**Background**
We build household appliances to order for a large home-appliance brand, which reopens our price every year. It wants a round robot that vacuums and wet-mops hard floors in one pass, for flats with pets, rugs and door thresholds. This is a middle-priced product, so cost per piece counts in every decision. We expect 30,000 robots a year.

**Goals**
- Map the home and find the way in the dark; stop at stairs.
- Travel at 0.25 m/s or more and run 2.5 hours at low suction.
- Give at least 11 kPa at the fan at full power.
- Hold at least 250 ml of dust and 125 ml of water.
- Sweep corners to within 25 mm, and wet-wipe up to the skirting board.
- Keep water off rugs, and leave no puddle when parked.
- Let the owner empty the dust, clear hair from the main brush and change the mops without tools.

**Constraints**
- It must pass under furniture with 115 mm of clearance and between legs 400 mm apart.
- Mass is 4 kg at most, without water.
- It must cross 16 mm thresholds.
- It must notice a frontal contact and press on the obstacle with no more than 5 N before stopping.
- It charges on our existing dock: 24 V, 1 A, with two contacts that meet the robot's underside 104 mm apart, 58 mm behind its nose and 12 mm above the floor.
- It works among hair, grit and water, and must satisfy IEC 60335.
- We are an injection moulder with our own assembly line. No mould may have more than four slides, and final assembly is by hand with screwdrivers.

---

## What the floor asks for

Three load cases size the robot, taken at 3.6 kg, or 35 N:

- **Threshold, 16 mm.** A wheel of 35 mm radius that carries 11 N needs 11 N × √(35² − 19²) mm = 0.32 N m to roll over the edge.
- **Mopping.** The pads should bear about 7 N when the robot is full. The rest goes to the wheels and the caster.
- **Energy.** At low suction: fan 8 W, roller 5, mops 9, wheels 4, side brushes 2, electronics, lidar and pump 6. That is 34 W, or 85 Wh over 2.5 hours.

## Choices that set the layout

| Question | Chosen | Rejected, and why |
|---|---|---|
| Mopping | Two driven pads, 180 rpm | A towed cloth wipes only at travel speed, 0.3 m/s. At 45 mm radius the pads wipe at 0.85 m/s |
| Finding the way | Lidar in a turret | A camera saves the turret's 18 mm but is blind in the dark. The height limit has room for the turret |
| Rugs | Carpet sensor; the robot steers round them when mopping | Lifting the mop drives 10 mm needs 7.7 mm more height above them. Either the tank shrinks to about 100 ml, or the robot grows to 111 mm; and the lift itself must be paid for |
| Wheels | Sprung swing arms | On rigid axles the tyres lose the floor once a 16 mm edge lifts the belly, which is 12 mm up |

The wheels stand on the body's diameter, so the robot turns on the spot. From nose to tail come caster, battery, roller, dust box, and then mops with the tank above them. The fan lies behind the right wheel. Water stays at the tail and the main board in the nose.

The roller is 160 mm long. Its housing and gear case reach 102 mm from the middle, and the wheel frame begins at 104, so a roller centred on the body can hardly be longer.

## Wheels that stay on the floor

A 14 N tension spring pulls 44 mm above the arm's pivot, and the axle lies 57 mm behind it: 14 × 44 / 57 = 10.8 N at the tyre. The arm drops 26°, which lowers the wheel 26 mm.

A 4 W, 4,800 rpm motor drives three spur stages, 4 × 4.17 × 3.5 = 58:1. This gives 82 rpm and 0.30 m/s. The motor offers 8 mN m × 58 = 0.46 N m before losses. The drive is rated at 0.25 N m, or 7 N at the tread, which is where a tyre under 11 N slips at a friction of 0.65. Peaks reach 0.75 N m.

That peak puts 45 N on the last pinion: 45 / (4.2 × 0.8 × 0.33) ≈ 41 MPa. This is close to the yield of moist PA6, so the controller cuts a stall within 0.1 s. That shortens the peak but doesn't lower it: the tooth's fatigue has to be worked out, and its face widened if it fails.

## Getting everything else over 16 mm

- The bumper's underside is 18.4 mm up and clears the edge.
- The caster roller's axle is only 11 mm up, so it can't climb by itself. The fork's cheeks are skids that lift it.
- The brush guard has a ramp from 4 to 16 mm. The brush unit floats 6° up and 2.5° down.
- Four skids under the belly, 2 mm off the floor, lift the bevelled pads.
- Cross grooves in the tyres hook the edge.

## Dirt, air and water

The roller is driven 9.3:1 by an 11,000 rpm motor, at about 1,180 rpm. Dirt enters the box through a 60 × 13 mm mouth. Air rises through the filter, comes down behind a divider and goes to the fan. A bellows joins the floating brush unit to the box.

The bought fan is rated at 13 kPa. Its outlet of 270 mm² widens to 1,800 mm² at the muffler.

A peristaltic pump feeds one nozzle above each pad, and holds the water back when it stops. Each pad bears about 3.5 N. With a friction of 0.7 it needs 3.5 × 0.7 × 0.045 = 0.11 N m, and its worm gearmotor is rated at 0.15, for 6 W; the two thus take about 9 W. A magnet holds each mop disc.

## Feeling the furniture

Two springs of 1 N each push the bumper forward, and reach 2 N each at its 4 mm stop. Its two hooks sit in V-slots, so a blow from the front or the side works a microswitch. Four cliff sensors look for stairs.

## Pieces and processes

At 30,000 a year a mould pays for nearly every shaped piece, and one cavity each is enough. Walls are mostly about 2 mm, with 0.6 to 1° of draft.

| Pieces | Material | Process |
|---|---|---|
| Chassis, covers, shell, lids, key, bumper and its strip, turret, frames, arms, hubs, brush housing and gear case, guard, ducts, mop discs | ABS | injection moulded |
| Dust box, tank and its base | clear ABS | injection moulded; tank welded |
| Sensor windows | PC, infrared-passing | injection moulded |
| First, wheel and socket gears, small rollers, bearing cap | acetal | injection moulded |
| Second gear, idler, roller plugs, caster fork | PA6 | injection moulded |
| Tyres, side brushes | TPE | overmoulded |
| Roller vanes | TPE | injection moulded |
| Bellows, tank plug | silicone | pressed |
| Seals, muffler, flap, pad stiffeners | foam, EPDM, PP | die-cut |
| Pinions; axles | brass; steel | turned, then hobbed or milled |
| Mop stems; caster stem | 430 stainless; C10C | cold-headed |
| Roller tube | aluminium | sawn, notched |
| Charging plates, counterweights | brass, steel | stamped |
| Springs; guard lip; mop pads | stainless wire; EPDM; microfibre | coiled; extruded and cut; formed |
| Main board | FR4 | etched |

Motors, fan, lidar, pump, battery, filter, sensors, switches, bushes and screws are bought.

## Power and leads

Eight 18650 cells of 3.4 Ah as 4S2P give 14.4 V × 6.8 Ah = 97.9 Wh. The charger takes the dock's 24 V and gives 1.3 A, so a full charge takes over 5 h. A rocker switch cuts every drive.

Most leads run 72 to 76 mm up, just under the deck. Fences on the wheel frames keep them off the moving arms. Sockets that take the same plug share a pin-out, so a swapped lead does no harm.

## Building and servicing it

Drives, ducts, fan, pump and tank go onto the chassis first, then caster, sensors and wheel modules. The brush unit enters from below. Board, lidar and turret follow, and every lead but the battery's is plugged in before the shell closes. Bumper, battery and bottom cover come next. Roller, guard, mops and dust box go in last.

The owner lifts off the magnetic lid to reach the dust box and the tank's filler. Two tabs free the brush guard, and the mops pull off. To reach the battery, the mops and side brushes come off first, then the bottom cover with its eight screws.

## Check against the brief

| Target | Verdict |
|---|---|
| Height 115 mm | Met: 103 at the turret |
| Gap 400 mm | Met driving straight: 350, or 366 over the side brushes' soft tips. Turning on the spot sweeps 400 over the pads, which would rub, so the controller has to turn clear of the legs |
| 4 kg | Met by estimate: 3.6; to be weighed |
| 0.25 m/s | Met at 14.4 V: 0.30; to be tested with the pack nearly empty |
| 2.5 h | Missed on an aged pack: 0.9 × 97.9 Wh / 34 W gives 2.6 h with a tenth left for the way to the dock, but 2.2 h once the cells have aged to 85%. On long runs the controller has to slow the mops to 100 rpm, where they take about 5 W; to be timed on an aged pack. About 1 h at full power. Cells of 2.6 Ah would give 74.9 Wh / 34 W = 2.2 h even from a new pack that is drained fully, with no reserve for ageing. Those of 3.4 Ah keep the pack under the 100 Wh above which it ships as full dangerous goods, but cost more and charge longer |
| 11 kPa | Met at 14.4 V by the fan's rating, 13. At 12 V, 13 × (12 / 14.4)² leaves 9, so the fan's motor has to be wound to hold its full speed down to there; to be tested |
| Dust 250 ml, water 125 ml | Met: about 300 and 140 |
| Corners 25 mm | Met by the geometry: 23 with a gap of 3 mm to each wall, and 18 with the bumper touching both. Tufts 3 mm shorter would leave 26 at that gap. The tufts' soft tips graze the vanes at the roller's ends; to be tested |
| Mopping to the skirting | Missed: driving straight, the flat sole stays 45 mm from the wall. The controller therefore swings the tail out along the wall. A 23° yaw brings the pad's rim to the wall, but its bevel still keeps the flat sole 7 mm away. The pads need a pile fringe that fills the bevel down to the floor; trials have to set its length and stiffness, and it has to be tested on thresholds |
| 16 mm threshold | To be tested. Friction alone would have to be 29.4 / 19 = 1.5, so the tyres' grooves must hook the edge, and be deepened if they slip |
| Contact 5 N | Missed at 0.3 m/s: the springs reach only 4 N at the stop, but take up 3 N × 4 mm = 12 mJ of the robot's 160, so the bumper runs onto its stop. Before anything that its front sensor sees, the controller therefore slows the robot to 0.05 m/s, at which it carries ½ × 3.6 kg × (0.05 m/s)² = 4.5 mJ; to be tested. Whatever the sensor overlooks is still struck at full speed, where 5 N would need 32 mm of travel. This stays open: the buyer has to be asked whether the limit holds there too |
| Dark, stairs, rugs, no puddle | Provided for, except for rugs beside the path; to be tested. The pads reach 137 mm to each side, but the one carpet sensor sits near the middle. Each pad needs one ahead of its outer edge, which the model lacks. All four cliff sensors are in the front half, so the controller never backs the robot onto floor that it hasn't mapped. The lidar can't see a drop, so only floor that the cliff sensors have crossed counts as mapped, and the instructions have the first run start on open floor, since the robot leaves the dock backwards. Parked, the wet pads still rest on the floor, so the controller stops the pump early enough for them to wipe off their water; trials have to set how early |
| Upkeep without tools | Met for dust, main brush and mops; a side brush needs a screwdriver |
| Dock contacts | Places met: 104 mm apart, 58 behind the nose, 12 up. Charging at 1.3 A × 16.8 V leaves 2.2 W of the dock's 24 for losses; to be measured, and the current lowered if need be |
| Hair, grit, water | Gear cases are closed and the hubs shield the axles; to be tested |
| IEC 60335 | To be tested |
| Four slides, hand assembly | Met: the turret needs the most, one for each of its four slits; in final assembly, what isn't screwed is pushed or glued by hand |
| Cost | Not costed; due before release |

Other weak spots:

- The pads' flat soles end 15 mm apart, and the bevelled pile between them may not reach the floor; the fringe has to fill this strip too.
- At the pump's full 6 ml/min the tank lasts about 23 minutes. On a long run the controller pulses the pump down to 0.9 ml/min, which lasts 140 / 0.9 = 156 minutes; whether that keeps the pads wet enough has to be tested.
- The turret has no contact switch, so furniture 85 to 103 mm up is pushed unnoticed, with up to 14 N. It needs a cap that yields onto one.
- The centre of mass lies close to the axle, so the nose carries two counterweights and a tail roller catches the robot when it rocks back.

The model that follows doesn't yet have the pads' fringe, their carpet sensors or the turret's yielding cap. Release waits for these and for all that is still open above. Next:

1. Prove at a staircase that the robot backs safely.
2. Time a run on an aged 6.8 Ah pack.
3. Sew trial pads and run them along a skirting, over a threshold and onto the dock.
4. Try the side brushes in a corner, with the roller running.

design.py (build123d, millimetres) builds the pieces and their assembly, and ends with product, the parts list, where each made piece names the folder of its shop programs. Its other words: bodies: what moves as one, the first standing still; joins: how the copies of a body hold; joints: a tree, each at 0 in the pose drawn; stops: copies that meet at the end of a range; couples: gears, screws, belts and cables; rolls: how it runs on the floor; springs: their two ends; cables: drawn only; order: each copy with the way it comes from, and how far; show: about six seconds of the product at work; along: threaded on before the wire is fixed; bends: pressed aside as the other moves; limbs: a latch, tab or flap that bends as part of its piece; yearly: how many are made in a year; spec: the ratings, loads, sizes and flows of such a product; drives: what moves each axis; tools: tool points with their payload. Part 1 of 5:

FILE: design.py
"""Round robot vacuum and mop: lidar, roller, two side brushes and two spinning pads.

The nose points to -x and the left flank to -y. A bearing is measured from the nose toward the left.
"""

import math
from functools import cache

from build123d import *


# Mouldings
WALL, RIB = 2.2, 1.4
DRAFT, TALL_DRAFT = 1.0, 0.6
LEAN = math.tan(math.radians(TALL_DRAFT))
SHUT_OFF = 3  # the lean of an edge along which a mould's two halves close on each other
SHUT_LEAN = math.tan(math.radians(SHUT_OFF))
CORNER_R, RIB_ROOT_R = 1, 0.5  # inside corners: between walls, and at the root of a rib
BOSS_D, PILOT_D, CLEAR_D = 5.6, 2.1, 2.9  # for 2.6 thread-forming screws
SMALL_BOSS_D, SMALL_PILOT_D, SMALL_CLEAR_D = 4.8, 1.75, 2.4  # for 2.2 thread-forming screws
PILOT_DEPTH, POST_W, POST_ROOF = 7.2, 6.8, 1.6
SEAT_PRESS = 0.09  # at the narrow end of a bush's seat
SIDES = (-1, 1)  # left, right

# Rim, deck and lid
BEAD_R, BEAD_Z, BEAD_H, BEAD_END = 175, 34.5, 3, 88
BODY_R, RIM_Z, SHOULDER_Z, TOP_Z = 173.8, 20, 80, 85
FLAT_R, LIP_R = 168.5, 165
DECK_R, DECK_Z, GROOVE_Z = 162.5, 81, 78
CEILING_Z = DECK_Z - WALL
SHELL_X, GAP_DEPTH = 7.5, 1  # the gap between bumper and rear wall, which runs on across the deck's ring
LID_NOTCH_W = 40
LID_R, LID_T, LID_RINGS, LID_RING_PITCH, LID_RIB_R = 157, 2, 5, 2.3, 108
MAGNET_D, MAGNET_T = 6, 2
MAGNETS = [(x, s * y) for x, y in ((-100, 100), (128, 72)) for s in SIDES]

# Turret and key
LIDAR_X, HEIGHT = -60, 103
TURRET_R, CAP_R, TURRET_FOOT_Z = 36, 35.4, 74.4
SLIT_Z = (88, 97)
POST_BEARINGS, POST_ANGLE = (-117, -45, 45, 117), 5
POST_RIB_R, POST_RIB_Z, TURRET_FEET = 30, 82, (0, -120, 120)
TURRET_EARS = [(-12, s * 41) for s in SIDES]  # from the lidar's axis
KEY_X, KEY_L, KEY_W, KEY_R, KEY_BOW_R = -120, 54, 22, 8, 400
KEY_FOOT_Z, KEY_SPRING_T, KEY_ROOT_X = 73.5, 1.2, -144
KEY_SCREWS = [(-148, s * 14) for s in SIDES]
BUTTONS = [(KEY_X, s * 17) for s in SIDES]
BUTTON_TOP_Z, KEY_SWING = 65.7, 2  # the swing takes up the play and the tact switches' 0.25 stroke

# Bumper: windows are (from, to, bottom, top, corner radius), seen from the front or from the left
FRONT_WINDOW, FLANK_WINDOW = (-42, 42, 39, 75, 5), (-106, -21, 38, 61, 4)
WINDOW_SEAM, WINDOW_FLANGE, WINDOW_FLANGE_T = 0.3, 2, 1.2
BUMPER_TRAVEL, BUMPER_FLOAT = 4, 3.5  # backward and sideways
STRIP_R, STRIP_T, STRIP_SCREW_R, STRIP_BOSS_Z = 161.5, 1.6, 168.2, (22.2, 31)  # clear of an 18 mm threshold
BUMPER_STOP_Y, FLANK_STOP_BEARINGS, BUMPER_STOP_Z = 64, (41, 86), 66
BUMPER_SPRING_Y, BUMPER_SPRING_Z, BUMPER_SPRING_X, BUMPER_SPRING_D = 53, 37, (-161.5, -144), 7
STRIP_SCREWS = [(-math.sqrt(STRIP_SCREW_R**2 - y**2), s * y) for y in (BUMPER_SPRING_Y, 164) for s in SIDES]
TONGUE_TIPS, TONGUE_Z, TONGUE_W, TONGUE_NOTCHES = [(-141, 69), (-24, 154)], 67.6, 3, [(23, 28), (65, 83)]  # notches from bearing to bearing
HOOK_X, HOOK_Y, HOOK_D, HOOK_TOP_Z, HOOK_TAB_W = -134, 76, 4, 36, 10

# Switch recess in the left rear wall, exhaust grille in the right
RECESS_BEARING, RECESS_W, RECESS_TOP_Z, RECESS_R = 105, 36, 50, 163
ROCKER_AT, ROCKER_HOLE = (3, 34), (19.2, 12.9)
GRILLE_Y, GRILLE_Z, GRILLE_SLOTS, GRILLE_PITCH, GRILLE_SLOT_H = (91.5, 120), 27, 9, 5, 3

# Chassis and bottom cover
FLOOR_Z, BED_Z = 20.5, 23
FRONT_WALL_R, FRONT_WALL_T, REAR_FLOOR_R = 163, 2.6, 171.2
BELLY_Z, BELLY_T, BELLY_R, BELLY_RIM_R = 12, 2, 143, 157
TOWERS = [(-78, -83), (-78, 83), (76, -141), (53, 148), (140, -78), (140, 78)]
TOWER_BORE, TOWER_TOP_Z = 7.4, 68
BELLY_SCREWS = [(48, -103.5), (33, 95), *((x, s * y) for x, y in ((-56, 66), (-116, 25), (132, 19)) for s in SIDES)]
CROSS_RIBS, LONG_RIBS, RIB_START_X = [(52, 90), (72, 64), (92, 100), (113, 54)], [(140, 10), (134, 34), (98, 60)], 32  # their ends
LOW_BOSS_Z, EAR_T = 29, 2
SKID_Z, SKID_W, SKIDS = 2, 2.6, [(10, (15.5, 46, 54, 72)), (124, (39, 56, 59, 68))]  # y, and x at the nose, along the sole and at the heel
TAIL_AT, TAIL_R, TAIL_W, TAIL_PIN_L = (153, 8), 6.5, 10, 16  # the tail roller is 1.5 off the floor until the mops come off

# Gears as (module, teeth, shift), and depths in a gear case from its back
PINION, FIRST_WHEEL, FIRST_PINION = (0.5, 12, 0.3), (0.5, 48, -0.3), (0.6, 12, 0.3)
SECOND_WHEEL, SECOND_PINION, WHEEL_GEAR = (0.6, 50, -0.3), (0.8, 12, 0.3), (0.8, 42, -0.3)
IDLER, SOCKET_GEAR = (0.6, 42, -0.3), (0.6, 28, 0.3)
PRESSURE_ANGLE, TOOTH_THINNING = 20, 0.06
CASE_WALL, CASE_DEPTH, CASE_JOINT = 2, 14, 8
LOWER_GEARS, UPPER_GEARS, GEAR_END_PLAY = (3.4, 7.6), (8.2, 12.6), 0.2
PIN_FOOT, PIN_L, FIRST_PIN_D, SECOND_PIN_D = 1, 14, 2, 3
MOTOR_D, MOTOR_PILOT_D, MOTOR_SHAFT_D, MOTOR_SCREW_R = 27.7, 10, 2.3, 8  # face of a 365 or 385 can motor
KNURL_D, PINION_BORE = 2.4, 2.38  # 3/32 inch reamer
WHEEL_MOTOR_L, BRUSH_MOTOR_L = 32.6, 37.8

# Drive wheels: places in the side view are (x, z)
WHEEL_R, WHEEL_W, HUB_R, TREAD_R, LUGS = 35, 20, 30, 33, 18
ARM_Y, WHEEL_GAP, ARM_ANGLE = 128.5, 1, 165
ARM_RISE, ARM_DROP = 1.5, 26  # the wheels float on 11 N each, and the pads bear 4 N dry and 7 N with water and dust
AXLE, ARM_PIVOT, HORN = (0, WHEEL_R), (-57, 28), (-62, 72)
ARM_PIN_D, ARM_PIN_SEAT, ARM_PIN_L, HORN_R, STRIKER_D = 4, 3.94, 45, 4, 3.6
AXLE_D, AXLE_FLAT, AXLE_END_D, AXLE_COLLAR_D, AXLE_PLAY = 6, 2.1, 4, 8, 0.04
AXLE_STEPS, AXLE_THREAD_L = (-17, -7.2, 3.1, 4.1, 9.9, 13.8), 7
FRAME_X, FRAME_Y, FRAME_STEP_X = (-62, 39.5), (104, 147.4), 26
FRAME_ROOF_Z, FRAME_SIDE_Z = 67, 62.5
FRAME_SCREWS = [(-65, 102.5), (42.5, 112), (29, 139)]
SPRING_EYES, EYE_R, EYE_HOLE_D, WHEEL_SPRING_D = [(-57, 72), (17, 72)], 2.5, 1.4, 8  # on the arm, on the frame
SPRING_Y = ARM_Y + CASE_DEPTH + CASE_WALL / 2
FENCE_X, FENCE_YS, FENCE_TOP_Z = 18, [(103, 105.8), (119.8, 121.2)], 78.3
DROP_SWITCH_AT = (-39.8, 116.5)
SWITCH_SIZE, SWITCH_HOLES = (10.2, 19.8, 6.4), [(7.3, s * 4.75) for s in SIDES]  # subminiature microswitch

# Caster
CASTER_X, CASTER_TRAIL, CASTER_R, CASTER_W, CASTER_PIN_D = -131, 7, 11, 13, 3
CASTER_WELL_D, CASTER_ROOF_Z, CASTER_BOSS_Z, FORK_D, FORK_TOP_Z = 42, 29.5, 42, 38, 26
STEM_D, STEM_Z, STEM_GROOVE_D, STEM_GROOVE_W = 5, (22.4, 44.5), 4, 0.75  # DIN 6799 groove
STEM_HEAD_D, FORK_T = 8, 2.4

# Roller and its floating housing
ROLLER, ROLLER_R, ROLLER_HALF, VANES, VANE_TWIST = (-15, 20), 20.4, 80, 6, 24  # the vanes are drawn 0.4 into the floor
TUBE_D, TUBE_WALL, SLEEVE_BORE, NOTCH_W, NOTCH_L = 18, 1.5, 17.6, 3, 5
SQUARE, SQUARE_LAND, ROLLER_TILT = 5.4, 2.4, 10
HOOD_R, HOOD_Y, HOOD_Z = 21.5, 86, 14
BRUSH_PIVOT, BRUSH_DROP, BRUSH_FLOAT, BRUSH_ARM_Y, BRUSH_ARM_W, BRUSH_PIN_D = (43, 16), 2.5, 6, 77, 9, 4
BRUSH_STOP, BRUSH_STOP_Y, BRUSH_REST_X = (-42.3, 20), 58, 26  # the lug that ends the rise, and the cover's edge that ends the drop
BRUSH_TRAIN_ANGLES = (35, 80, 140)
BRUSH_MOUNTS, BRUSH_CASE_SCREWS = [(-42, 22.5), (21, 17)], [(-19, 46), (18, 39.5), (14.3, 21.5)]
BRUSH_OPENING = (-47, 25, -FRAME_Y[0], 91)
MOUTH_Y, MOUTH_Z, MOUTH_X = 30, (35, 48), 12
PORTAL_X, PORTAL_Y, PORTAL_TOP_Z = (24, 26.4), 44, 54.5  # the wall that holds the bellows' neck
GUARD_Z, GUARD_RAMP_X, GUARD_NOSE, RUNNER_X, CAP_D = 4, -33, (-46, 16), (-19, -11), 11
GUARD_HOOK, GUARD_HOOK_Y, GUARD_HOOK_W = (-39.7, 17.9), 40, 10  # the tip of a hook's underside
LATCH_Y, LATCH_W, LATCH_T, LATCH_X, LATCH_CATCH_Z, LATCH_TOP_Z, LATCH_BARB = 54, 14, 1.6, (9.3, 17.1), HOOD_Z + 2.1, 27, 0.8  # from the inner leg to the bar that it catches on

# Side brushes and mops
SIDE_BRUSH_AT, SIDE_BRUSH_R, SIDE_BRUSH_ANGLES = (-106, 98), 85, (124, 105)
TUFT_D, TUFT_L, TUFT_TIP_Z, TUFT_SLOPE = 2.4, 59, 0.8, 6.9  # the tips are drawn 0.4 into the floor
SIDE_DRIVE_EAR, HEX = 16, 6
MOP_AT, PAD_D, PAD_T = (113, 68.5), 136, 5
PAD_HOLE_D, DISC_D, TAPE_T, TAPE_D = 36, 86, 0.7, (64, 38)
PAD_BEVEL, STIFFENER_D, STIFFENER_T, PAD_CLOTH_T = (7, 4.4), (133, 78), 1, 0.5  # the rim is bevelled to ride over thresholds
MOP_STEM_Z, MOP_HUB_Z, MOP_MAGNET_T = (8.4, 30), 16.8, 4
MOP_DRIVE_HOLES = [(x, s * 9) for x in (-9, 24) for s in SIDES]  # face of a 370 worm gearbox

# Air: dust box, duct and fan
BOX_X, BOX_Y, BOX_BAND_Z, BOX_RIM_Z, BOX_TOP_Z, BOX_WALL = (27, 93), (-96, 58), 55.5, 61, 80.5, 2
BOX_DIVIDER_Y, BOX_CHAMFER, BOX_KEY_X, BOX_KEY_Y, BOX_KEY_W = 44, 1.4, 24.5, -70, 2.6
WELL_PLAY = 0.5
BOX_LATCH_W, BOX_LATCH_SLOT, BOX_LATCH_GAP, BOX_LATCH_TIP, BOX_CATCH_Z, BOX_CATCH = 26, 9, 2, (-105, 48), 57, 0.8
BOX_HINGE, KNUCKLE_R, KNUCKLE_W, KNUCKLE_REACH, BOX_PIN_D, BOX_PIN_L, BOX_SWING = (61.7, BOX_RIM_Z), 3.2, 6, 22, 3, 12, 205
BOX_MAGNET_AT, BOX_MAGNET_T, BOX_SENSOR_AT, BOX_SENSOR_EAR = (86, -89), 4, (97, -91), 7
FLAP_SIZE, FLAP_GLUED, FLAP_SWING = (20, 66, 0.5), 4, 60
PORT_X, PORT_Z, SEAL_T, FILTER_T = (38, 82), (29, 50), 3, 8
DUCT_Y, DUCT_TOP_Z, DUCT_WALL, DUCT_SCREWS = 58.7, 43, 1.8, [(51.5, 101), (96.5, 110)]
FAN_AT, FAN_Z, FAN_ANGLE, FAN_R, FAN_INLET_D = (76, 103), 45, -25, 31, 24
FAN_EAR_R, FAN_EAR_ANGLES, FAN_POST_Z = 36.5, (0, 115, 225), 47
FAN_OUTLET, FAN_SNOUT, FAN_WALL = (29.5, 19.75, 13.5), (21.5, 18), 1.6  # its face, and its middle across and up; its width and height
EXHAUST_PLAN, EXHAUST_BOSSES = [(31.2, 7), (58, 7), (80, 26), (31.2, 50)], [(28.4, 10.5), (28.4, 28.5)]  # from the fan's axis
EXHAUST_R, EXHAUST_TOP_Z, MUFFLER_BEARING, MUFFLER_R = 171.1, 75.3, 218.6, 169

# Water
TANK_X, TANK_Y, TANK_R, TANK_Z = 99, 63, 159, (50, 78.5)
TANK_SCREWS = [(135, s * 68) for s in SIDES]
FILLER_AT, FILLER_D, VENT_AT, VENT_D = (128, 0), 16, (112, -36), 2
FILLER_DISH_D, GUTTER_W, TANK_STEP_Z, PLUG_TAB, WELD_RIDGE = 34, 24, 74, 12, 0.4
WATER_X, NOZZLE_Y, WATER_Z, BARB_D, BARB_BORE, HOSE_D = 140, 45, 35, 3.4, 1.8, 5  # for 3 x 5 silicone hose
HOSE_BEND_R, HOSE_KNEE_Y, HOSE_RISE = 12, 16, 10
PUMP_SCREWS = [(152, s * 13) for s in SIDES]

# Electrics
PACK_X, PACK_SIZE, BAY_TOP_Z = -86.3, (38, 135, 38), 53.5  # 4S2P 18650 pack
PLUG_AT, PLUG_SIZE, PLUG_PITCH, PLUG_RISER_Y = (-76, -83.5), (13.5, 21, 5.4), 3.5, -102  # MR30 pair
BOARD_Z, BOARD_T, PIGTAIL_HOLE_D = 58.5, 1.6, 1.45
BOARD_HALF = [(-145, 14), (-140, 19), (-140, 68), (-133, 75), (-50, 75), (-50, 48), (-79, 48), (-92, 37), (-98.5, 14)]
CHARGER_WING_X = -26  # the left wing is longer, for the charger
BOARD_NOSE_SCREWS = [(-135, s * 65) for s in SIDES]
BOARD_BAY_SCREWS = [(-103.2, 0), (-73, -61), (-73, 61)]
PH, XH, EH, ZH = (2, 8), (2.5, 9.8), (2.5, 8.1), (1.5, 5.6)  # pitch and mated height of JST sockets
PICOBLADE, PIGTAIL = (1.25, 5.7), (4.8, 0)  # the same of Molex PicoBlade, and of leads that are soldered in and plug in at their far end
SOCKETS = {  # middle, angle of the row, pins, series; sockets that take the same plug have the same pin-out
    **{f"{hand} {name}": ((x, s * y), *row) for hand, s in zip(("left", "right"), SIDES) for name, x, y, *row in (
        ("wheel", -60, 70, 0, 6, PH), ("drop", -72, 70, 0, 2, ZH), ("outer cliff", -86, 70, 0, 3, PH), ("wall", -96, 70, 0, 3, PH), ("side brush", -105, 70, 0, 2, PH),
        ("bumper", -114, 70, 0, 2, ZH), ("mop", -64, 62, 0, 2, PH), ("inner cliff", -135, 43, 90, 3, PH), ("dock", -135, 34, 90, 2, EH))},
    "front": ((-135, 24), 90, 4, PH), "lidar": ((-65, 53), 0, 4, ZH), "lidar motor": ((-75, 53), 0, 3, ZH), "pump": ((-82, 62), 0, 3, ZH),
    "roller": ((-55, -55), 90, 2, XH), "carpet": ((-75, -53), 0, 3, PH), "speaker": ((-65, -53), 0, 2, PICOBLADE), "box": ((-82, -62), 0, 3, PH),
    "fan": ((-55, 58), 90, 6, XH), "battery": ((-90, -52), 0, 3, PIGTAIL), "switch": ((-103, -62), 0, 2, PIGTAIL),
}
LIDAR_Z, LIDAR_T, LIDAR_MOTOR_AT, BELT_Z, BELT_D, PULLEY_R = 66, 3, (32, 41), 72, 1.5, (28, 4)
LIDAR_FRONT_EARS, LIDAR_REAR_EARS = ([(x, s * y) for s in SIDES] for x, y in ((-24, 31), (7.5, 43)))
CLIFFS, CLIFF_SIZE, CLIFF_EAR = [(r, s * b) for r, b in ((143.5, 14.5), (147, 58)) for s in SIDES], (7, 18), 8.5
FRONT_IR_SCREWS, FRONT_IR_Y, FRONT_IR_Z = [(-151.5, s * 32) for s in SIDES], 26, 57
SIDE_IR_BEARING, SIDE_IR_EAR, SIDE_IR_W, SIDE_IR_Z = 56, (-153.8, 14.8), 16, 50
BUMPER_SWITCH_AT, BUMPER_SWITCH_Z = (-127.6, 68.5), 29.5
CARPET_AT, CARPET_D = (-56, -16), 10
PLATE_AT, PLATE_W, PLATE_T, PLATE_FOOT, PLATE_SCREW, PLATE_LEAD = (-117, 44), 16, 0.5, 11, (0, -6.5), (-6.5, -7.5)
DOCK_LEAD_HOLE, PACK_LEAD_HOLE = (5.2, 8), (16, 8)  # an EH plug and an MR30 half pass through
SPEAKER_AT, SPEAKER_D, SPEAKER_EAR, SPEAKER_PITCH = (80, -113), 28, 18, 5.4
WEIGHT_Z, WEIGHT_SIZE, WEIGHT_HOLES = 45, (52, 28, 3), 15  # over the caster, against the tank and the mop drives


# ---------------------------------------------------------------- sketches and features


def polar(r, bearing):
    """The point r from the body's axis on a bearing."""
    return (-r * math.cos(math.radians(bearing)), -r * math.sin(math.radians(bearing)))


def toward(start, length, angle):
    """The point that lies length from start, at an angle from +x."""
    return (start[0] + length * math.cos(math.radians(angle)), start[1] + length * math.sin(math.radians(angle)))


def facing(bearing):
    """The upright plane through the body's axis that faces out on a bearing; its y is up."""
    x, y = polar(1, bearing)
    return Plane((0, 0, 0), x_dir=(-y, x, 0), z_dir=(x, y, 0))


def rect(x0, x1, y0, y1, r=0):
    with BuildSketch() as s:
        with Locations(((x0 + x1) / 2, (y0 + y1) / 2)):
            if r:
                RectangleRounded(abs(x1 - x0), abs(y1 - y0), r)
            else:
                Rectangle(abs(x1 - x0), abs(y1 - y0))
    return s.sketch


def circles(d, *centres):
    with BuildSketch() as s:
        with Locations(*(centres or [(0, 0)])):
            Circle(d / 2)
    return s.sketch


def squares(side, *centres, r=0):
    with BuildSketch() as s:
        with Locations(*centres):
            Rectangle(side, side)
        if r:
            fillet(s.vertices(), r)
    return s.sketch


def ring(outer_d, inner_d, *centres):
    return circles(outer_d, *centres) - circles(inner_d, *centres)


def hexagon(across_flats):
    with BuildSketch() as s:
        RegularPolygon(across_flats / 2, 6, major_radius=False)
    return s.sketch


def outline(*corners):
    """A polygon; a corner (x, y, r) is rounded."""
    with BuildSketch() as s:
        Polygon(*[c[:2] for c in corners], align=None)
        for x, y, r in (c for c in corners if len(c) == 3):
            fillet(s.vertices().sort_by_distance((x, y, 0))[0], r)
    return s.sketch


def band(*discs):
    """The outline of a band stretched round discs (x, y, r), listed anticlockwise."""
    spans = []
    for (x0, y0, r0), (x1, y1, r1) in zip(discs, discs[1:] + discs[:1]):
        normal = math.degrees(math.atan2(y1 - y0, x1 - x0) - math.acos((r0 - r1) / math.hypot(x1 - x0, y1 - y0)))
        spans.append((toward((x0, y0), r0, normal), toward((x1, y1), r1, normal), normal))
    with BuildSketch() as s:
        with BuildLine():
            for (x, y, r), before, after in zip(discs, spans[-1:] + spans[:-1], spans):
                ThreePointArc(before[1], toward((x, y), r, before[2] + (after[2] - before[2]) % 360 / 2), after[0])
                Line(after[0], after[1])
        make_face()
    return s.sketch


def merged(*sketches):
    with BuildSketch() as s:
        for sketch in sketches:
            add(sketch)
    return s.sketch


def prism(sketch, z0, z1, draft=0, on=Plane.XY):
    """The sketch, true at z0, drawn to z1 and narrowing by the draft angle."""
    solids = []
    for face in sketch.faces():
        solid = Solid.extrude(face.moved(Pos(0, 0, z0)), (0, 0, z1 - z0))
        if draft:
            sides = [f for f in solid.faces() if abs(f.normal_at().Z) < 0.01]
            solid = solid.draft(sides, Plane((0, 0, z0), z_dir=(0, 0, z1 - z0)), draft)
        solids.append(solid.moved(on.location))
    return Part(solids)


def turned(corners, start=0, end=360):
    """A section of (r, z) corners revolved about z, from one bearing to another."""
    section = outline(*corners).face().moved(Plane.XZ.location).rotate(Axis.Z, 180 + start)
    return Solid.revolve(section, end - start, Axis.Z)


def pad(sketch, z0, z1, draft=0, on=Plane.XY):
    add(prism(sketch, z0, z1, draft, on))


def pocket(sketch, z0, z1, draft=0, on=Plane.XY):
    add(prism(sketch, z0, z1, draft, on), mode=Mode.SUBTRACT)


def bosses(centres, root, tip, d=BOSS_D, pilot=PILOT_D, depth=PILOT_DEPTH, taper=0):
    """Screw bosses from root to tip, with pilot holes in their tips."""
    pad(circles(d, *centres), tip, root, -TALL_DRAFT)
    pocket(circles(pilot + (0.05 if taper else 0), *centres), tip, tip + math.copysign(depth, root - tip), taper)


def level(edges, z):
    """The edges that lie wholly at a height."""
    return ShapeList(e for e in edges if all(abs(e.position_at(t).Z - z) < 0.001 for t in (0, 0.5, 1)))


def upright(edges, height):
    """The edges that rise by a height at least."""
    return ShapeList(e for e in edges if abs((e @ 1).Z - (e @ 0).Z) >= height)


def corners_of(part, inside=True):
    """The edges at which two faces meet in a sharp inside corner, or else in an outside one."""
    sides = {}
    for face in part.faces():
        for edge in face.edges():
            sides.setdefault(edge, []).append(face)

    def bend(edge, a, b):
        return a.normal_at(edge @ 0.5).cross(b.normal_at(edge @ 0.5)).dot(edge % 0.5)

    return ShapeList(edge for edge, faces in sides.items() if len(faces) == 2 and bend(edge, *faces) * (-1 if inside else 1) > 0.5)


def eased(room, mouth_z, r=CORNER_R):
    """A hollow with its corners rounded, all but the rim of its mouth."""
    with BuildPart() as p:
        add(room)
        sharp = corners_of(p.part, inside=False)
        fillet(sharp - level(sharp, mouth_z), r)
    return p.part


def footed(wall, z, r=CORNER_R, rise=1):
    """A wall that runs out with a fillet into the floor that it stands on, or with a rise of -1 hangs from."""
    with BuildPart() as p:
        add(wall)
        pad(circles(2 * BODY_R), z - rise, z)
        fillet(level(corners_of(p.part), z), r)
        pocket(circles(2 * BODY_R), z - rise, z)
    return p.part


def mirrored(part, plane=Plane.XZ):
    with BuildPart() as p:
        add(part)
        mirror(about=plane, mode=Mode.REPLACE)
    return p.part


def both(*points):
    """Each point and its mirror image, left first."""
    return [(x, s * y) for x, y in points for s in SIDES]


def spot(place, point):
    """Where a point of a piece's plan lies once the piece is placed."""
    return tuple((place * Pos(*point)).position)[:2]


# ---------------------------------------------------------------- skin

SHOULDER_R = BODY_R - LEAN * (SHOULDER_Z - BEAD_Z)
BUMPER_OUTSIDE = [(BODY_R - LEAN * (BEAD_Z - RIM_Z), RIM_Z), (BODY_R, BEAD_Z), (SHOULDER_R, SHOULDER_Z, 1), (FLAT_R, TOP_Z, 1)]
BUMPER_INSIDE = [(SHOULDER_R - WALL, SHOULDER_Z - 1), (SHOULDER_R - WALL + LEAN * (SHOULDER_Z - 1 - RIM_Z), RIM_Z)]
WINDOWS = [(FRONT_WINDOW, 0), (FLANK_WINDOW, 90), ((-FLANK_WINDOW[1], -FLANK_WINDOW[0], *FLANK_WINDOW[2:]), -90)]


def window_outline(window, grow=0):
    start, end, bottom, top, r = window
    return rect(start - grow, end + grow, bottom - grow, top + grow, r + grow)


def bumper_room(inset=0):
    """What the bumper's wall encloses, less an inset."""
    (top_r, top_z), (foot_r, foot_z) = BUMPER_INSIDE
    return turned([(0, foot_z), (foot_r - inset, foot_z), (top_r - inset, top_z), (0, top_z)], 180, 540)


@cache
def make_bumper():
    with BuildPart() as p:
        add(turned([*BUMPER_OUTSIDE, (LIP_R, TOP_Z, 0.4), (LIP_R, TOP_Z - 2), (FLAT_R - 1, TOP_Z - WALL), (*BUMPER_INSIDE[0], CORNER_R), BUMPER_INSIDE[1]], -92, 92))
        add(turned([(BODY_R - 1, BEAD_Z - BEAD_H / 2), (BEAD_R - 0.1, BEAD_Z - BEAD_H / 2, 0.7), (BEAD_R, BEAD_Z),
                    (BEAD_R - 0.1, BEAD_Z + BEAD_H / 2, 0.7), (BODY_R - 1, BEAD_Z + BEAD_H / 2)], -BEAD_END, BEAD_END))
        for z in (0, HEIGHT):
            pocket(rect(0, 20, -200, 200), BEAD_Z, z, -TALL_DRAFT)
        for window, bearing in WINDOWS:
            pocket(window_outline(window), 120, 180, on=facing(bearing))
        foot, top = STRIP_BOSS_Z
        pad(circles(SMALL_BOSS_D, *STRIP_SCREWS), top, foot, TALL_DRAFT)
        for x, y in STRIP_SCREWS:
            bearing = math.degrees(math.atan2(-y, -x))
            pad(Rot(0, 0, bearing) * rect(-BODY_R + 1.2, -STRIP_SCREW_R, -1.6, 1.6), top, foot, DRAFT)
        fillet(corners_of(p.part).filter_by_position(Axis.Z, RIM_Z, top + 0.5), RIB_ROOT_R)
        pocket(circles(SMALL_PILOT_D, *STRIP_SCREWS), foot, top)
        # Spring seats with their pegs, and the tongues that float in wide notches of the chassis wall
        seats = [(s * BUMPER_SPRING_Y, BUMPER_SPRING_Z) for s in SIDES]
        add(prism(circles(BUMPER_SPRING_D, *seats), BUMPER_SPRING_X[0], -BODY_R, -DRAFT, Plane.YZ) & bumper_room(-0.5))
        fillet(corners_of(p.part).filter_by_position(Axis.Z, top + 1, SHOULDER_Z).filter_by_position(Axis.X, -STRIP_SCREW_R, -STRIP_R + 2), RIB_ROOT_R)
        pad(circles(4.4, *seats), BUMPER_SPRING_X[0], BUMPER_SPRING_X[0] + 9, 2, Plane.YZ)
        for tip, y in both(*TONGUE_TIPS):
            tongue = rect(y - TONGUE_W / 2, y + TONGUE_W / 2, TONGUE_Z + 0.1, CEILING_Z - 0.3)
            add(prism(tongue, -math.sqrt(BEAD_R**2 - y**2), tip, TALL_DRAFT, Plane.YZ) & bumper_room(-0.5))
        fillet(upright(corners_of(p.part), 2 * BEAD_H), RIB_ROOT_R)
    return p.part


def window_pane(window, bearing):
    """Flush with the bumper, on a flange that is glued behind it."""
    with BuildPart() as p:
        add(turned([(150, BEAD_Z), (BODY_R, BEAD_Z), (SHOULDER_R, SHOULDER_Z), (150, SHOULDER_Z)], bearing - 50, bearing + 50))
        add(prism(window_outline(window, -WINDOW_SEAM), 120, 180, on=facing(bearing)), mode=Mode.INTERSECT)
        add(prism(window_outline(window, WINDOW_FLANGE), 120, 180, on=facing(bearing)) & bumper_room())
        add(bumper_room(WINDOW_FLANGE_T), mode=Mode.SUBTRACT)
    return p.part


def make_front_window():
    return window_pane(*WINDOWS[0])


def make_left_window():
    return window_pane(*WINDOWS[1])


def make_right_window():
    return mirrored(make_left_window())


def strip_cups():
    """The screw heads lie in these, above the strip's underside."""
    return prism(circles(4.5, *STRIP_SCREWS), RIM_Z - STRIP_T, STRIP_BOSS_Z[0] - STRIP_T)


def make_bumper_strip():
    """Screwed under the bumper; its two hooks rise through V-slots in the chassis and work the switches."""
    low = RIM_Z - STRIP_T
    with BuildPart() as p:
        add(turned([(STRIP_R, low), (BODY_R - 2.4, low), (BODY_R - 1.4, RIM_Z - 0.7), (BODY_R - 1.4, RIM_Z), (STRIP_R, RIM_Z)], -BEAD_END, BEAD_END))
        for y in (s * HOOK_Y for s in SIDES):
            pad(rect(-BODY_R, HOOK_X + HOOK_D / 2 + 1, y - HOOK_TAB_W / 2, y + HOOK_TAB_W / 2, 2) & circles(2 * STRIP_R + 2), low, RIM_Z)
            pad(circles(HOOK_D, (HOOK_X, y)), RIM_Z, HOOK_TOP_Z, TALL_DRAFT)
        chamfer(p.edges().group_by(Axis.Z)[-1], 0.4)
        pad(circles(6.6, *STRIP_SCREWS), RIM_Z, STRIP_BOSS_Z[0])
        add(strip_cups(), mode=Mode.SUBTRACT)
        pocket(circles(SMALL_CLEAR_D, *STRIP_SCREWS), low, STRIP_BOSS_Z[0])
    return p.part


def grille_slots():
    return merged(*(rect(*GRILLE_Y, z, z + GRILLE_SLOT_H) for z in (GRILLE_Z + k * GRILLE_PITCH for k in range(GRILLE_SLOTS))))


def rear_half():
    return prism(rect(SHELL_X, 200, -200, 200), RIM_Z, HEIGHT, TALL_DRAFT)


def recess_notch():
    """True at half its height; its sides lean for the mould's shut-off."""
    half = RECESS_W / 2 - SHUT_LEAN * (RECESS_TOP_Z - RIM_Z) / 2
    return prism(rect(-half, half, -180, -160), RECESS_TOP_Z, RIM_Z - 1, -SHUT_OFF).rotate(Axis.Z, RECESS_BEARING - 90)


def under_deck():
    """The cone under the deck, on which the inner edges of the two end walls lie."""
    return prism(circles(2 * DECK_R + 0.4), CEILING_Z, RIM_Z, -SHUT_OFF)


def key_outline(grow=0):
    """Its long sides bow out a little."""
    middle, half, r = KEY_W / 2 + grow, KEY_L / 2 + grow, KEY_BOW_R + grow
    end = middle - r + math.sqrt(r**2 - half**2)
    with BuildSketch() as s:
        with BuildLine():
            for way in SIDES:
                ThreePointArc((KEY_X + way * end, -half), (KEY_X + way * middle, 0), (KEY_X + way * end, half))
                Line((KEY_X - end, way * half), (KEY_X + end, way * half))
        make_face()
        fillet(s.vertices(), KEY_R + grow)
    return s.sketch


def box_outline(grow=0):
    return rect(BOX_X[0] - grow, BOX_X[1] + grow, BOX_Y[0] - grow, BOX_Y[1] + grow, 6 + grow)


def box_opening(grow):
    """The dust box with its hinge, latch and key rib, which pass one way round only."""
    middle = sum(BOX_X) / 2
    return merged(box_outline(grow), rect(middle - KNUCKLE_REACH - grow, middle + KNUCKLE_REACH + grow, 0, BOX_HINGE[0] + KNUCKLE_R + grow, grow),
                  rect(middle - BOX_LATCH_W / 2 - grow, middle + BOX_LATCH_W / 2 + grow, BOX_LATCH_TIP[0] - grow, 0, grow),
                  rect(BOX_KEY_X - grow, middle, BOX_KEY_Y - BOX_KEY_W / 2 - grow, BOX_KEY_Y + BOX_KEY_W / 2 + grow, grow))


def filler_dish(grow=0, end=DECK_R + 1):
    """A finger dish round the filler, and a gutter that leads spills by the rim's groove to the two gaps."""
    return merged(circles(FILLER_DISH_D + 2 * grow, FILLER_AT), rect(FILLER_AT[0], end, -GUTTER_W / 2 - grow, GUTTER_W / 2 + grow))


@cache
def make_upper_shell():
    top_r, under = BODY_R - LEAN * (SHOULDER_Z - RIM_Z), GROOVE_Z - WALL
    with BuildPart() as p:
        add(turned([(BODY_R, RIM_Z), (top_r, SHOULDER_Z, 1), (FLAT_R, TOP_Z, 1), (LIP_R + 0.1, TOP_Z, 0.4), (LIP_R - 0.1, GROOVE_Z), (DECK_R + 0.1, GROOVE_Z),
                    (DECK_R, CEILING_Z), (DECK_R - WALL, CEILING_Z), (DECK_R - WALL + 0.1, under), (LIP_R + 2, under), (LIP_R + WALL, TOP_Z - 3.2),
                    (FLAT_R, TOP_Z - 3.2), (top_r - WALL, SHOULDER_Z - 1), (BODY_R - WALL, RIM_Z)], 90, 270))
        # End walls at the two gaps
        ends = turned([(DECK_R, RIM_Z), (BODY_R - 1, RIM_Z), (top_r - 1, SHOULDER_Z - 1), (FLAT_R, TOP_Z - 2), (LIP_R + 1, TOP_Z - 2),
                       (LIP_R + 1, under + 1), (DECK_R, under + 1)], 90, 270)
        add(ends - rear_half().moved(Pos(2, 0, 0)) - under_deck())
        add(rear_half(), mode=Mode.INTERSECT)
        pad(circles(2 * DECK_R), CEILING_Z, DECK_Z)
        pocket(rect(0, SHELL_X, -BODY_R, BODY_R) - circles(2 * LID_R + 0.4), DECK_Z, DECK_Z - GAP_DEPTH)
        add(recess_notch(), mode=Mode.SUBTRACT)
        pocket(grille_slots(), 100, 180, on=Plane.YZ)
        # Under the lid
        pad(box_opening(2.4), CEILING_Z, CEILING_Z - 8, DRAFT)
        pocket(box_opening(0.75), DECK_Z, CEILING_Z - 8, TALL_DRAFT)
        pad(filler_dish(2, DECK_R - 1), CEILING_Z, under)
        pocket(filler_dish(), DECK_Z, GROOVE_Z)
        pocket(circles(FILLER_D + 4.6, FILLER_AT), GROOVE_Z, under)
        pad(circles(MAGNET_D + 3.6, *MAGNETS), CEILING_Z, DECK_Z - MAGNET_T - 1.6)
        pocket(circles(MAGNET_D + 0.1, *MAGNETS), DECK_Z, DECK_Z - MAGNET_T)
        pocket(merged(circles(2 * TURRET_R + 0.8, (LIDAR_X, 0)), key_outline(0.6)), CEILING_Z, DECK_Z)
        bosses(TOWERS, CEILING_Z, TOWER_TOP_Z, depth=10)
        bosses(KEY_SCREWS, CEILING_Z, KEY_FOOT_Z, SMALL_BOSS_D, SMALL_PILOT_D, 6.2)
    return p.part


def lid_notch():
    """A gap in the skirt at the tail, where a fingernail lifts the lid off its magnets."""
    return prism(rect(LID_R - 7, LID_R + 1, -LID_NOTCH_W / 2, LID_NOTCH_W / 2), DECK_Z, TOP_Z - LID_T, SHUT_OFF)


def make_top_lid():
    under = TOP_Z - LID_T
    with BuildPart() as p:
        add(turned([(0, TOP_Z), (LID_R - 0.1, TOP_Z, 0.5), (LID_R, DECK_Z), (LID_R - 1.7, DECK_Z), (LID_R - 1.9, under), (0, under)]))
        for r in (LID_R - LID_RING_PITCH * (k + 1) for k in range(LID_RINGS)):
            add(turned([(r - 0.5, TOP_Z), (r, TOP_Z - 0.3), (r + 0.5, TOP_Z)]), mode=Mode.SUBTRACT)
        # Ribs that rest on the deck, and the magnets' cups
        pad(ring(2 * LID_RIB_R + 1.2, 2 * LID_RIB_R - 1.2) - rect(-LID_R, BOX_X[0] - 90, -50, 50), under, DECK_Z)
        pad(ring(2 * TURRET_R + 3.6, 2 * TURRET_R, (LIDAR_X, 0)), under, DECK_Z)
        pad(ring(MAGNET_D + 2.6, MAGNET_D + 0.1, *MAGNETS), under, DECK_Z)
        pocket(circles(2 * TURRET_R + 1, (LIDAR_X, 0)), TOP_Z, DECK_Z, DRAFT)
        pocket(key_outline(0.5), TOP_Z, DECK_Z)
        add(lid_notch(), mode=Mode.SUBTRACT)
    return p.part


def turret_slits(reach=TURRET_R + 1):
    """The four openings between the posts."""
    ends = zip(POST_BEARINGS, (*POST_BEARINGS[1:], POST_BEARINGS[0] + 360))
    section = [(CAP_R - 4, SLIT_Z[0]), (reach, SLIT_Z[0] - 0.02 * (reach - CAP_R + 4)), (reach, SLIT_Z[1] + 0.02 * (reach - CAP_R + 4)), (CAP_R - 4, SLIT_Z[1])]
    return [turned(section, a + POST_ANGLE / 2, b - POST_ANGLE / 2) for a, b in ends]


def make_turret():
    with BuildPart() as p:
        add(turned([(0, HEIGHT), (CAP_R - 0.2, HEIGHT, 0.7), (CAP_R, SLIT_Z[0] - 1), (TURRET_R - 0.15, SLIT_Z[0] - 1), (TURRET_R, TURRET_FOOT_Z),
                    (CAP_R - 2.1, TURRET_FOOT_Z), (CAP_R - 2.4, HEIGHT - 2, 0.5), (0, HEIGHT - 2)]))
        for slit in turret_slits():
            add(slit, mode=Mode.SUBTRACT)
        # A rib behind each post takes a knock, and three feet on the lidar's base a push from above
        for bearing in POST_BEARINGS:
            pad(Rot(0, 0, bearing) * rect(-CAP_R + 1.5, -POST_RIB_R, -0.8, 0.8), HEIGHT - 2, POST_RIB_Z, TALL_DRAFT)
        for bearing in TURRET_FEET:
            pad(Rot(0, 0, bearing) * rect(-CAP_R, -CAP_R + 2, -4, 4), TURRET_FOOT_Z, LIDAR_Z + LIDAR_T + 0.1, DRAFT)
        for x, y in TURRET_EARS:
            pad(band((x, y, 4), (x * 0.7, y * 0.7, 7)) - circles(2 * CAP_R - 1), TURRET_FOOT_Z, TURRET_FOOT_Z + 2)
        pocket(circles(CLEAR_D, *TURRET_EARS), TURRET_FOOT_Z, TURRET_FOOT_Z + 2)
    return p.part


def make_key():
    """One cap for both buttons, on two moulded leaf springs."""
    low = KEY_FOOT_Z - KEY_SPRING_T
    with BuildPart() as p:
        pad(key_outline(), low, TOP_Z, TALL_DRAFT)
        fillet(p.edges().group_by(Axis.Z)[-1], 0.4)
        pocket(key_outline(-1.5), low, TOP_Z - 1.8, TALL_DRAFT)
        fillet(level(p.edges(), TOP_Z - 1.8), 0.8)
        pad(circles(2.6, *BUTTONS), BUTTON_TOP_Z + 1, TOP_Z - 1.8, -TALL_DRAFT)
        pad(circles(1.6, *BUTTONS), BUTTON_TOP_Z, BUTTON_TOP_Z + 1)
        for x, y in KEY_SCREWS:
            pad(rect(KEY_ROOT_X - 1, KEY_X - KEY_W / 2 + 1, y - 1.5, y + 1.5), low, KEY_FOOT_Z)
        pad(rect(KEY_ROOT_X - 8, KEY_ROOT_X, -19, 19, 2), low, KEY_FOOT_Z)
        pocket(circles(SMALL_CLEAR_D, *KEY_SCREWS), low, KEY_FOOT_Z)
    return p.part


# ---------------------------------------------------------------- gears and gear cases
# Teeth and pins get a PAO grease with PTFE, which is safe on ABS, before each case is closed


def centre_distance(a, b):
    return a[0] * (a[1] + b[1]) / 2


def tip_r(gear):
    module, count, shift = gear
    return module * (count / 2 + 1 + shift)


def root_r(gear):
    return tip_r(gear) - 2.25 * gear[0]


def teeth(gear):
    """An involute gear with a tooth on +x."""
    module, count, shift = gear
    pressure = math.radians(PRESSURE_ANGLE)
    base, tip, root = module * count / 2 * math.cos(pressure), tip_r(gear), root_r(gear)
    thickness = module * (math.pi / 2 + 2 * shift * math.tan(pressure)) - TOOTH_THINNING

    def point(r, tooth, side):
        roll = math.acos(min(base / r, 1))
        half = thickness / (module * count) + math.tan(pressure) - pressure - math.tan(roll) + roll
        return toward((0, 0), r, 360 * tooth / count + side * math.degrees(half))

    flank, edges = (max(base, root), (max(base, root) + tip) / 2, tip), []
    for k in range(count):
        edges += [Edge.make_three_point_arc(*(point(r, k, side) for r in flank)) for side in SIDES]
        edges += [Edge.make_line(point(tip, k, -1), point(tip, k, 1)), Edge.make_line(point(root, k, 1), point(root, k + 1, -1))]
        edges += [Edge.make_line(point(root, k, side), point(base, k, side)) for side in SIDES if base > root]
    with BuildSketch() as s:
        add(Face(Wire(edges)))
    return s.sketch


def meshed(angle, gear, mate, way):
    """The angle of a mate that lies in direction way from a gear that stands at angle."""
    return way + 180 + 180 / mate[1] + (way - angle) * gear[1] / mate[1]


def swung(point, pivot, angle):
    """A side-view point after a clockwise swing about a pivot."""
    dx, dz = point[0] - pivot[0], point[1] - pivot[1]
    return toward(pivot, math.hypot(dx, dz), math.degrees(math.atan2(dz, dx)) - angle)


def on_side(side, y, point=(0, 0), depth=0, angle=0):
    """The place of a gear-case piece whose back is y from the middle, at a side-view point."""
    return Plane((0, side * y, 0), x_dir=(1, 0, 0), z_dir=(0, side, 0)).location * Pos(point[0], -side * point[1], depth) * Rot(0, 0, -side * angle)


def webbed_wheel(gear, z0, z1, hub_d):
    """A toothed rim on a central web."""
    pad(teeth(gear), z0, z1)
    for face, way in ((z0, 1), (z1, -1)):
        pocket(ring(2 * root_r(gear) - 3.6, hub_d), face, face + way * 1.1)


def flatted(d, flat):
    return circles(d) & rect(-flat, flat, -d, d)


PINION_SPAN = (LOWER_GEARS[0] - 0.4, LOWER_GEARS[1] + 0.2)


def make_pinion():
    with BuildPart() as p:
        pad(teeth(PINION), *PINION_SPAN)
        pocket(circles(PINION_BORE), 0, CASE_DEPTH)
    return p.part


def make_first_gear():
    with BuildPart() as p:
        webbed_wheel(FIRST_WHEEL, *LOWER_GEARS, 2 * tip_r(FIRST_PINION) + 0.6)
        pad(teeth(FIRST_PINION), LOWER_GEARS[1], UPPER_GEARS[1])
        pocket(circles(FIRST_PIN_D + 0.15), 0, CASE_DEPTH)
    return p.part


def make_second_gear():
    with BuildPart() as p:
        webbed_wheel(SECOND_WHEEL, *UPPER_GEARS, 2 * tip_r(SECOND_PINION) + 0.6)
        pocket(ring(2 * tip_r(SECOND_PINION) + 1, 6.6), UPPER_GEARS[1], UPPER_GEARS[1] - 1.1)
        pad(teeth(SECOND_PINION), LOWER_GEARS[0], UPPER_GEARS[0])
        pocket(circles(SECOND_PIN_D + 0.15), 0, CASE_DEPTH)
    return p.part


def make_wheel_gear():
    with BuildPart() as p:
        webbed_wheel(WHEEL_GEAR, *LOWER_GEARS, 11)
        pad(circles(10), LOWER_GEARS[1], AXLE_STEPS[4] - 0.1)
        pocket(circles(AXLE_COLLAR_D + 0.6), LOWER_GEARS[0], AXLE_STEPS[3])
        pocket(flatted(AXLE_D + 0.04, AXLE_FLAT + 0.04), 0, CASE_DEPTH)
    return p.part


def make_idler():
    with BuildPart() as p:
        webbed_wheel(IDLER, *UPPER_GEARS, 6.6)
        pad(circles(6.2), UPPER_GEARS[0], LOWER_GEARS[0], DRAFT)
        pocket(circles(SECOND_PIN_D + 0.15), 0, CASE_DEPTH)
    return p.part


def make_socket_gear():
    with BuildPart() as p:
        pad(teeth(SOCKET_GEAR), *UPPER_GEARS)
        pad(circles(9.85), 0, UPPER_GEARS[0])
        pocket(ring(13.4, 9), UPPER_GEARS[1], UPPER_GEARS[1] - 2)
        half = SQUARE / 2 + 0.2
        pocket(rect(-half, half, -half, half, 0.5), 0, UPPER_GEARS[1] - 2, TALL_DRAFT)
        pocket(rect(-half - 0.4, half + 0.4, -half - 0.4, half + 0.4, 0.9), 0, 0.4, 44)
    return p.part


def motor_screws(motor, way):
    return [toward(motor, MOTOR_SCREW_R, way + s * 90) for s in SIDES]


def gear_tray(shape, motor, way, pins, screws):
    """The back and wall of a gear case, with its motor seat, pin seats and screw pillars."""
    pad(band(*shape), 0, CASE_DEPTH, TALL_DRAFT)
    add(eased(prism(band(*((x, y, r - CASE_WALL + 0.2) for x, y, r in shape)), CASE_DEPTH, CASE_WALL, TALL_DRAFT), CASE_DEPTH), mode=Mode.SUBTRACT)
    pad(circles(SMALL_BOSS_D, *screws), CASE_JOINT, CASE_WALL, -TALL_DRAFT)
    pocket(circles(SMALL_BOSS_D + 0.4, *screws), CASE_JOINT, CASE_DEPTH, -TALL_DRAFT)
    pocket(circles(SMALL_CLEAR_D, *screws), 0, CASE_JOINT, -TALL_DRAFT)
    pocket(merged(circles(MOTOR_PILOT_D + 0.1, motor), circles(2.7, *motor_screws(motor, way))), 0, CASE_JOINT)
    for at, d in pins:
        pad(circles(d + 3, at), CASE_WALL, LOWER_GEARS[0] - GEAR_END_PLAY)
        pocket(circles(d + 0.02, at), LOWER_GEARS[0], PIN_FOOT)


def gear_lid(shape, pins, screws):
    """The cover of a gear case; its bosses drop into the tray and locate it."""
    pad(band(*((x, y, r - 0.15) for x, y, r in shape)), CASE_DEPTH, CASE_DEPTH + CASE_WALL)
    bosses(screws, CASE_DEPTH, CASE_JOINT, SMALL_BOSS_D, SMALL_PILOT_D, 6.6, TALL_DRAFT)
    for at, d in pins:
        pad(circles(d + 3, at), CASE_DEPTH, UPPER_GEARS[1] + GEAR_END_PLAY)
        pocket(circles(d + 0.05, at), UPPER_GEARS[1], PIN_FOOT + PIN_L + 0.1)


# ---------------------------------------------------------------- wheel modules

SECOND_AT = toward(AXLE, centre_distance(SECOND_PINION, WHEEL_GEAR), ARM_ANGLE)
FIRST_AT = toward(SECOND_AT, centre_distance(FIRST_PINION, SECOND_WHEEL), ARM_ANGLE)
WHEEL_MOTOR_AT = toward(FIRST_AT, centre_distance(PINION, FIRST_WHEEL), ARM_ANGLE)
SECOND_ANGLE = meshed(0, WHEEL_GEAR, SECOND_PINION, ARM_ANGLE)
FIRST_ANGLE = meshed(SECOND_ANGLE, SECOND_WHEEL, FIRST_PINION, ARM_ANGLE)
WHEEL_PINION_ANGLE = meshed(FIRST_ANGLE, FIRST_WHEEL, PINION, ARM_ANGLE)
ARM_SHAPE = [(*AXLE, 20.4), (*WHEEL_MOTOR_AT, 14.5), (*ARM_PIVOT, 4.6)]
ARM_PINS = [(FIRST_AT, FIRST_PIN_D), (SECOND_AT, SECOND_PIN_D)]
ARM_SCREWS = [toward(AXLE, 20.4, ARM_ANGLE - 52), toward(AXLE, 20.4, ARM_ANGLE + 52), (-44, 25.2)]
ARM_TUBE_END = FRAME_Y[0] + WALL + 0.4 - ARM_Y
INNER_BUSH, OUTER_BUSH = (6, 9, 10), (4, 7, 4)  # bore, outside, length
INNER_BUSH_Z, OUTER_BUSH_Z = AXLE_STEPS[1] + 0.2, AXLE_STEPS[4] + 0.1
WHEEL_Y = ARM_Y - WHEEL_GAP - WHEEL_W / 2
WHEEL_SPRING_L = math.dist(*SPRING_EYES)

def spring_ear(eye, side, foot):
    """An eye for the spring's hook, on a stem that stands to one side of it and widens to its foot (x, z, r)."""
    knee = (eye[0] + side * 2 * EYE_R, eye[1], EYE_R)
    return merged(band((*eye, EYE_R), knee), band(knee, foot)) - circles(EYE_HOLE_D, eye)


@cache
def make_left_arm():
    """The gear case that is also the swing arm."""
    with BuildPart() as p:
        pad(circles(SMALL_BOSS_D + 3, ARM_SCREWS[0]), 0, CASE_DEPTH, TALL_DRAFT)  # the wall swells round the upper screw
        gear_tray(ARM_SHAPE, WHEEL_MOTOR_AT, ARM_ANGLE, ARM_PINS, ARM_SCREWS)
        add(footed(prism(circles(INNER_BUSH[1] + 4, AXLE), 0, INNER_BUSH_Z, DRAFT), 0, RIB_ROOT_R, -1))
        add(footed(prism(circles(INNER_BUSH[1] + 4, AXLE), CASE_WALL, INNER_BUSH_Z + INNER_BUSH[2]), CASE_WALL, RIB_ROOT_R))
        for end in (INNER_BUSH_Z, CASE_DEPTH):
            pocket(circles(INNER_BUSH[1] - SEAT_PRESS, AXLE), 0, end, -TALL_DRAFT)
        pad(circles(8.2, ARM_PIVOT), 0, ARM_TUBE_END, TALL_DRAFT)
        pad(circles(8.2, ARM_PIVOT), CASE_WALL, CASE_DEPTH, TALL_DRAFT)
        pocket(circles(ARM_PIN_D + 0.15, ARM_PIVOT), ARM_TUBE_END, CASE_DEPTH, -TALL_DRAFT)
        # The horn ends the drop, and its striker works the drop switch
        pad(band((*HORN, HORN_R), (ARM_PIVOT[0] - 1, 62, HORN_R)) - circles(2 * ARM_SHAPE[1][2] - 2, WHEEL_MOTOR_AT), 0, 3)
        pad(circles(STRIKER_D, HORN), 0, -7, TALL_DRAFT)
    return p.part


def make_right_arm():
    return mirrored(make_left_arm())


@cache
def make_left_arm_cover():
    with BuildPart() as p:
        gear_lid(ARM_SHAPE, ARM_PINS, ARM_SCREWS)
        pad(spring_ear(SPRING_EYES[0], -1, (ARM_PIVOT[0] - 3, 57, 4.6)), CASE_DEPTH, CASE_DEPTH + CASE_WALL)
        pad(circles(OUTER_BUSH[1] + 3.8, AXLE), CASE_DEPTH, OUTER_BUSH_Z, DRAFT)
        pocket(circles(OUTER_BUSH[1] - SEAT_PRESS, AXLE), CASE_DEPTH, OUTER_BUSH_Z, -TALL_DRAFT)
        pocket(circles(AXLE_END_D + 1, AXLE), CASE_DEPTH, CASE_DEPTH + 0.4)
        pocket(circles(ARM_PIN_D + 0.2, ARM_PIVOT), CASE_DEPTH, CASE_DEPTH + CASE_WALL)
    return p.part


def make_right_arm_cover():
    return mirrored(make_left_arm_cover())


def make_axle():
    end, wheel, collar, gear, step, tip = AXLE_STEPS
    r, small = (AXLE_D - AXLE_PLAY) / 2, (AXLE_END_D - AXLE_PLAY) / 2
    with BuildPart() as p:
        add(turned([(0, end), (r - 0.4, end), (r, end + 0.4), (r, collar), (AXLE_COLLAR_D / 2, collar), (AXLE_COLLAR_D / 2, gear), (r, gear),
                    (r, step - 0.3), (r - 0.3, step), (small, step), (small, tip - 0.4), (small - 0.4, tip), (0, tip)]))
        flats = merged(*(rect(s * AXLE_FLAT, s * AXLE_D, -AXLE_D, AXLE_D) for s in SIDES))
        pocket(flats, end, wheel)
        pocket(flats, gear, step)
        pocket(circles(2.5), end, end + AXLE_THREAD_L)  # M2.5
        pocket(circles(2.05), end, end + AXLE_THREAD_L + 1.5)
    return p.part


@cache
def make_wheel_hub():
    """Dished toward the arm, whose bush boss reaches into it to keep hair off the axle."""
    half, seat, mouth = WHEEL_W / 2, AXLE_STEPS[0] + WHEEL_GAP + WHEEL_W / 2, AXLE_STEPS[1] + WHEEL_GAP + WHEEL_W / 2
    with BuildPart() as p:
        add(turned([(0, seat - 2), (5.3, seat - 2), (5.4, seat + 1), (HUB_R - 2.3, seat + 1), (HUB_R - 2.1, -half), (HUB_R - 0.15, -half), (HUB_R, 0), (HUB_R - 0.15, half),
                    (HUB_R - 2, half), (HUB_R - 2.3, seat + 3), (9.4, seat + 3), (9.2, half - 3), (7.8, half - 3), (7.6, seat + 3), (5.4, seat + 3), (5.2, mouth), (0, mouth)]))
        fillet(corners_of(p.part), CORNER_R)
        with BuildSketch() as spokes:
            with PolarLocations(16.5, 6):
                Rectangle(24, RIB)
        pad(spokes.sketch, seat + 1, seat - 1.5)
        pocket(flatted(AXLE_D - 0.02, AXLE_FLAT + 0.01), seat, mouth, -TALL_DRAFT)
        pocket(circles(2.7), seat - 2, seat)
    return p.part


def make_tyre():
    """Its grooves run right across, so that they hook a threshold's edge."""
    half = WHEEL_W / 2
    with BuildPart() as p:
        add(turned([(HUB_R - 0.15, -half), (TREAD_R - 0.2, -half), (TREAD_R, 0), (TREAD_R - 0.2, half), (HUB_R - 0.15, half), (HUB_R, 0)]))
        with BuildSketch() as lugs:
            with PolarLocations(TREAD_R + 1, LUGS, start_angle=-90):
                Rectangle(6, 7)
            Circle(WHEEL_R, mode=Mode.INTERSECT)
        for way in SIDES:
            pad(lugs.sketch, 0, way * half, TALL_DRAFT)
    return p.part


def frame_room():
    """The inside of the right wheel frame, open at the front and below."""
    r = WHEEL_R + 2.1
    side_view = merged(rect(-80, 0, 0, FRAME_ROOF_Z - 2), band((*AXLE, r), (AXLE[0], 0, r + LEAN * AXLE[1])))
    over_wheel = prism(rect(-80, FRAME_X[1], FRAME_Y[0] + WALL, ARM_Y + 0.2), BED_Z, CEILING_Z, TALL_DRAFT) & prism(side_view, 0, -200, on=Plane.XZ)
    return eased(over_wheel, BED_Z) + eased(prism(rect(-80, FRAME_STEP_X - WALL, WHEEL_Y, FRAME_Y[1] - WALL), BED_Z, FRAME_SIDE_Z - 2, TALL_DRAFT), BED_Z)


def horn_slot():
    return prism(rect(-80, -22, ARM_Y - 0.6 - CORNER_R, FRAME_Y[1] - WALL - 0.3), FRAME_SIDE_Z - 3, FRAME_ROOF_Z - 2)


def frame_reach():
    """All that lies behind the frame's front edges, which lean for the mould's shut-off."""
    return prism(rect(FRAME_X[0], 80, 80, 180), BED_Z, CEILING_Z, SHUT_OFF)


def motor_notch():
    """The room that the motor sweeps in the frame's inner wall, in the side view."""
    return merged(rect(-80, -29, ARM_PIVOT[1] + 4.3, FRAME_ROOF_Z - 2), circles(MOTOR_D + 1.6, swung(WHEEL_MOTOR_AT, ARM_PIVOT, ARM_DROP)))


def ear_slab(outer_y):
    """From the inner face of the frame's spring ear outward."""
    return prism(rect(SPRING_EYES[1][0] - 6, FRAME_STEP_X + 2, SPRING_Y - 1.1, outer_y), FRAME_SIDE_Z, CEILING_Z, TALL_DRAFT)
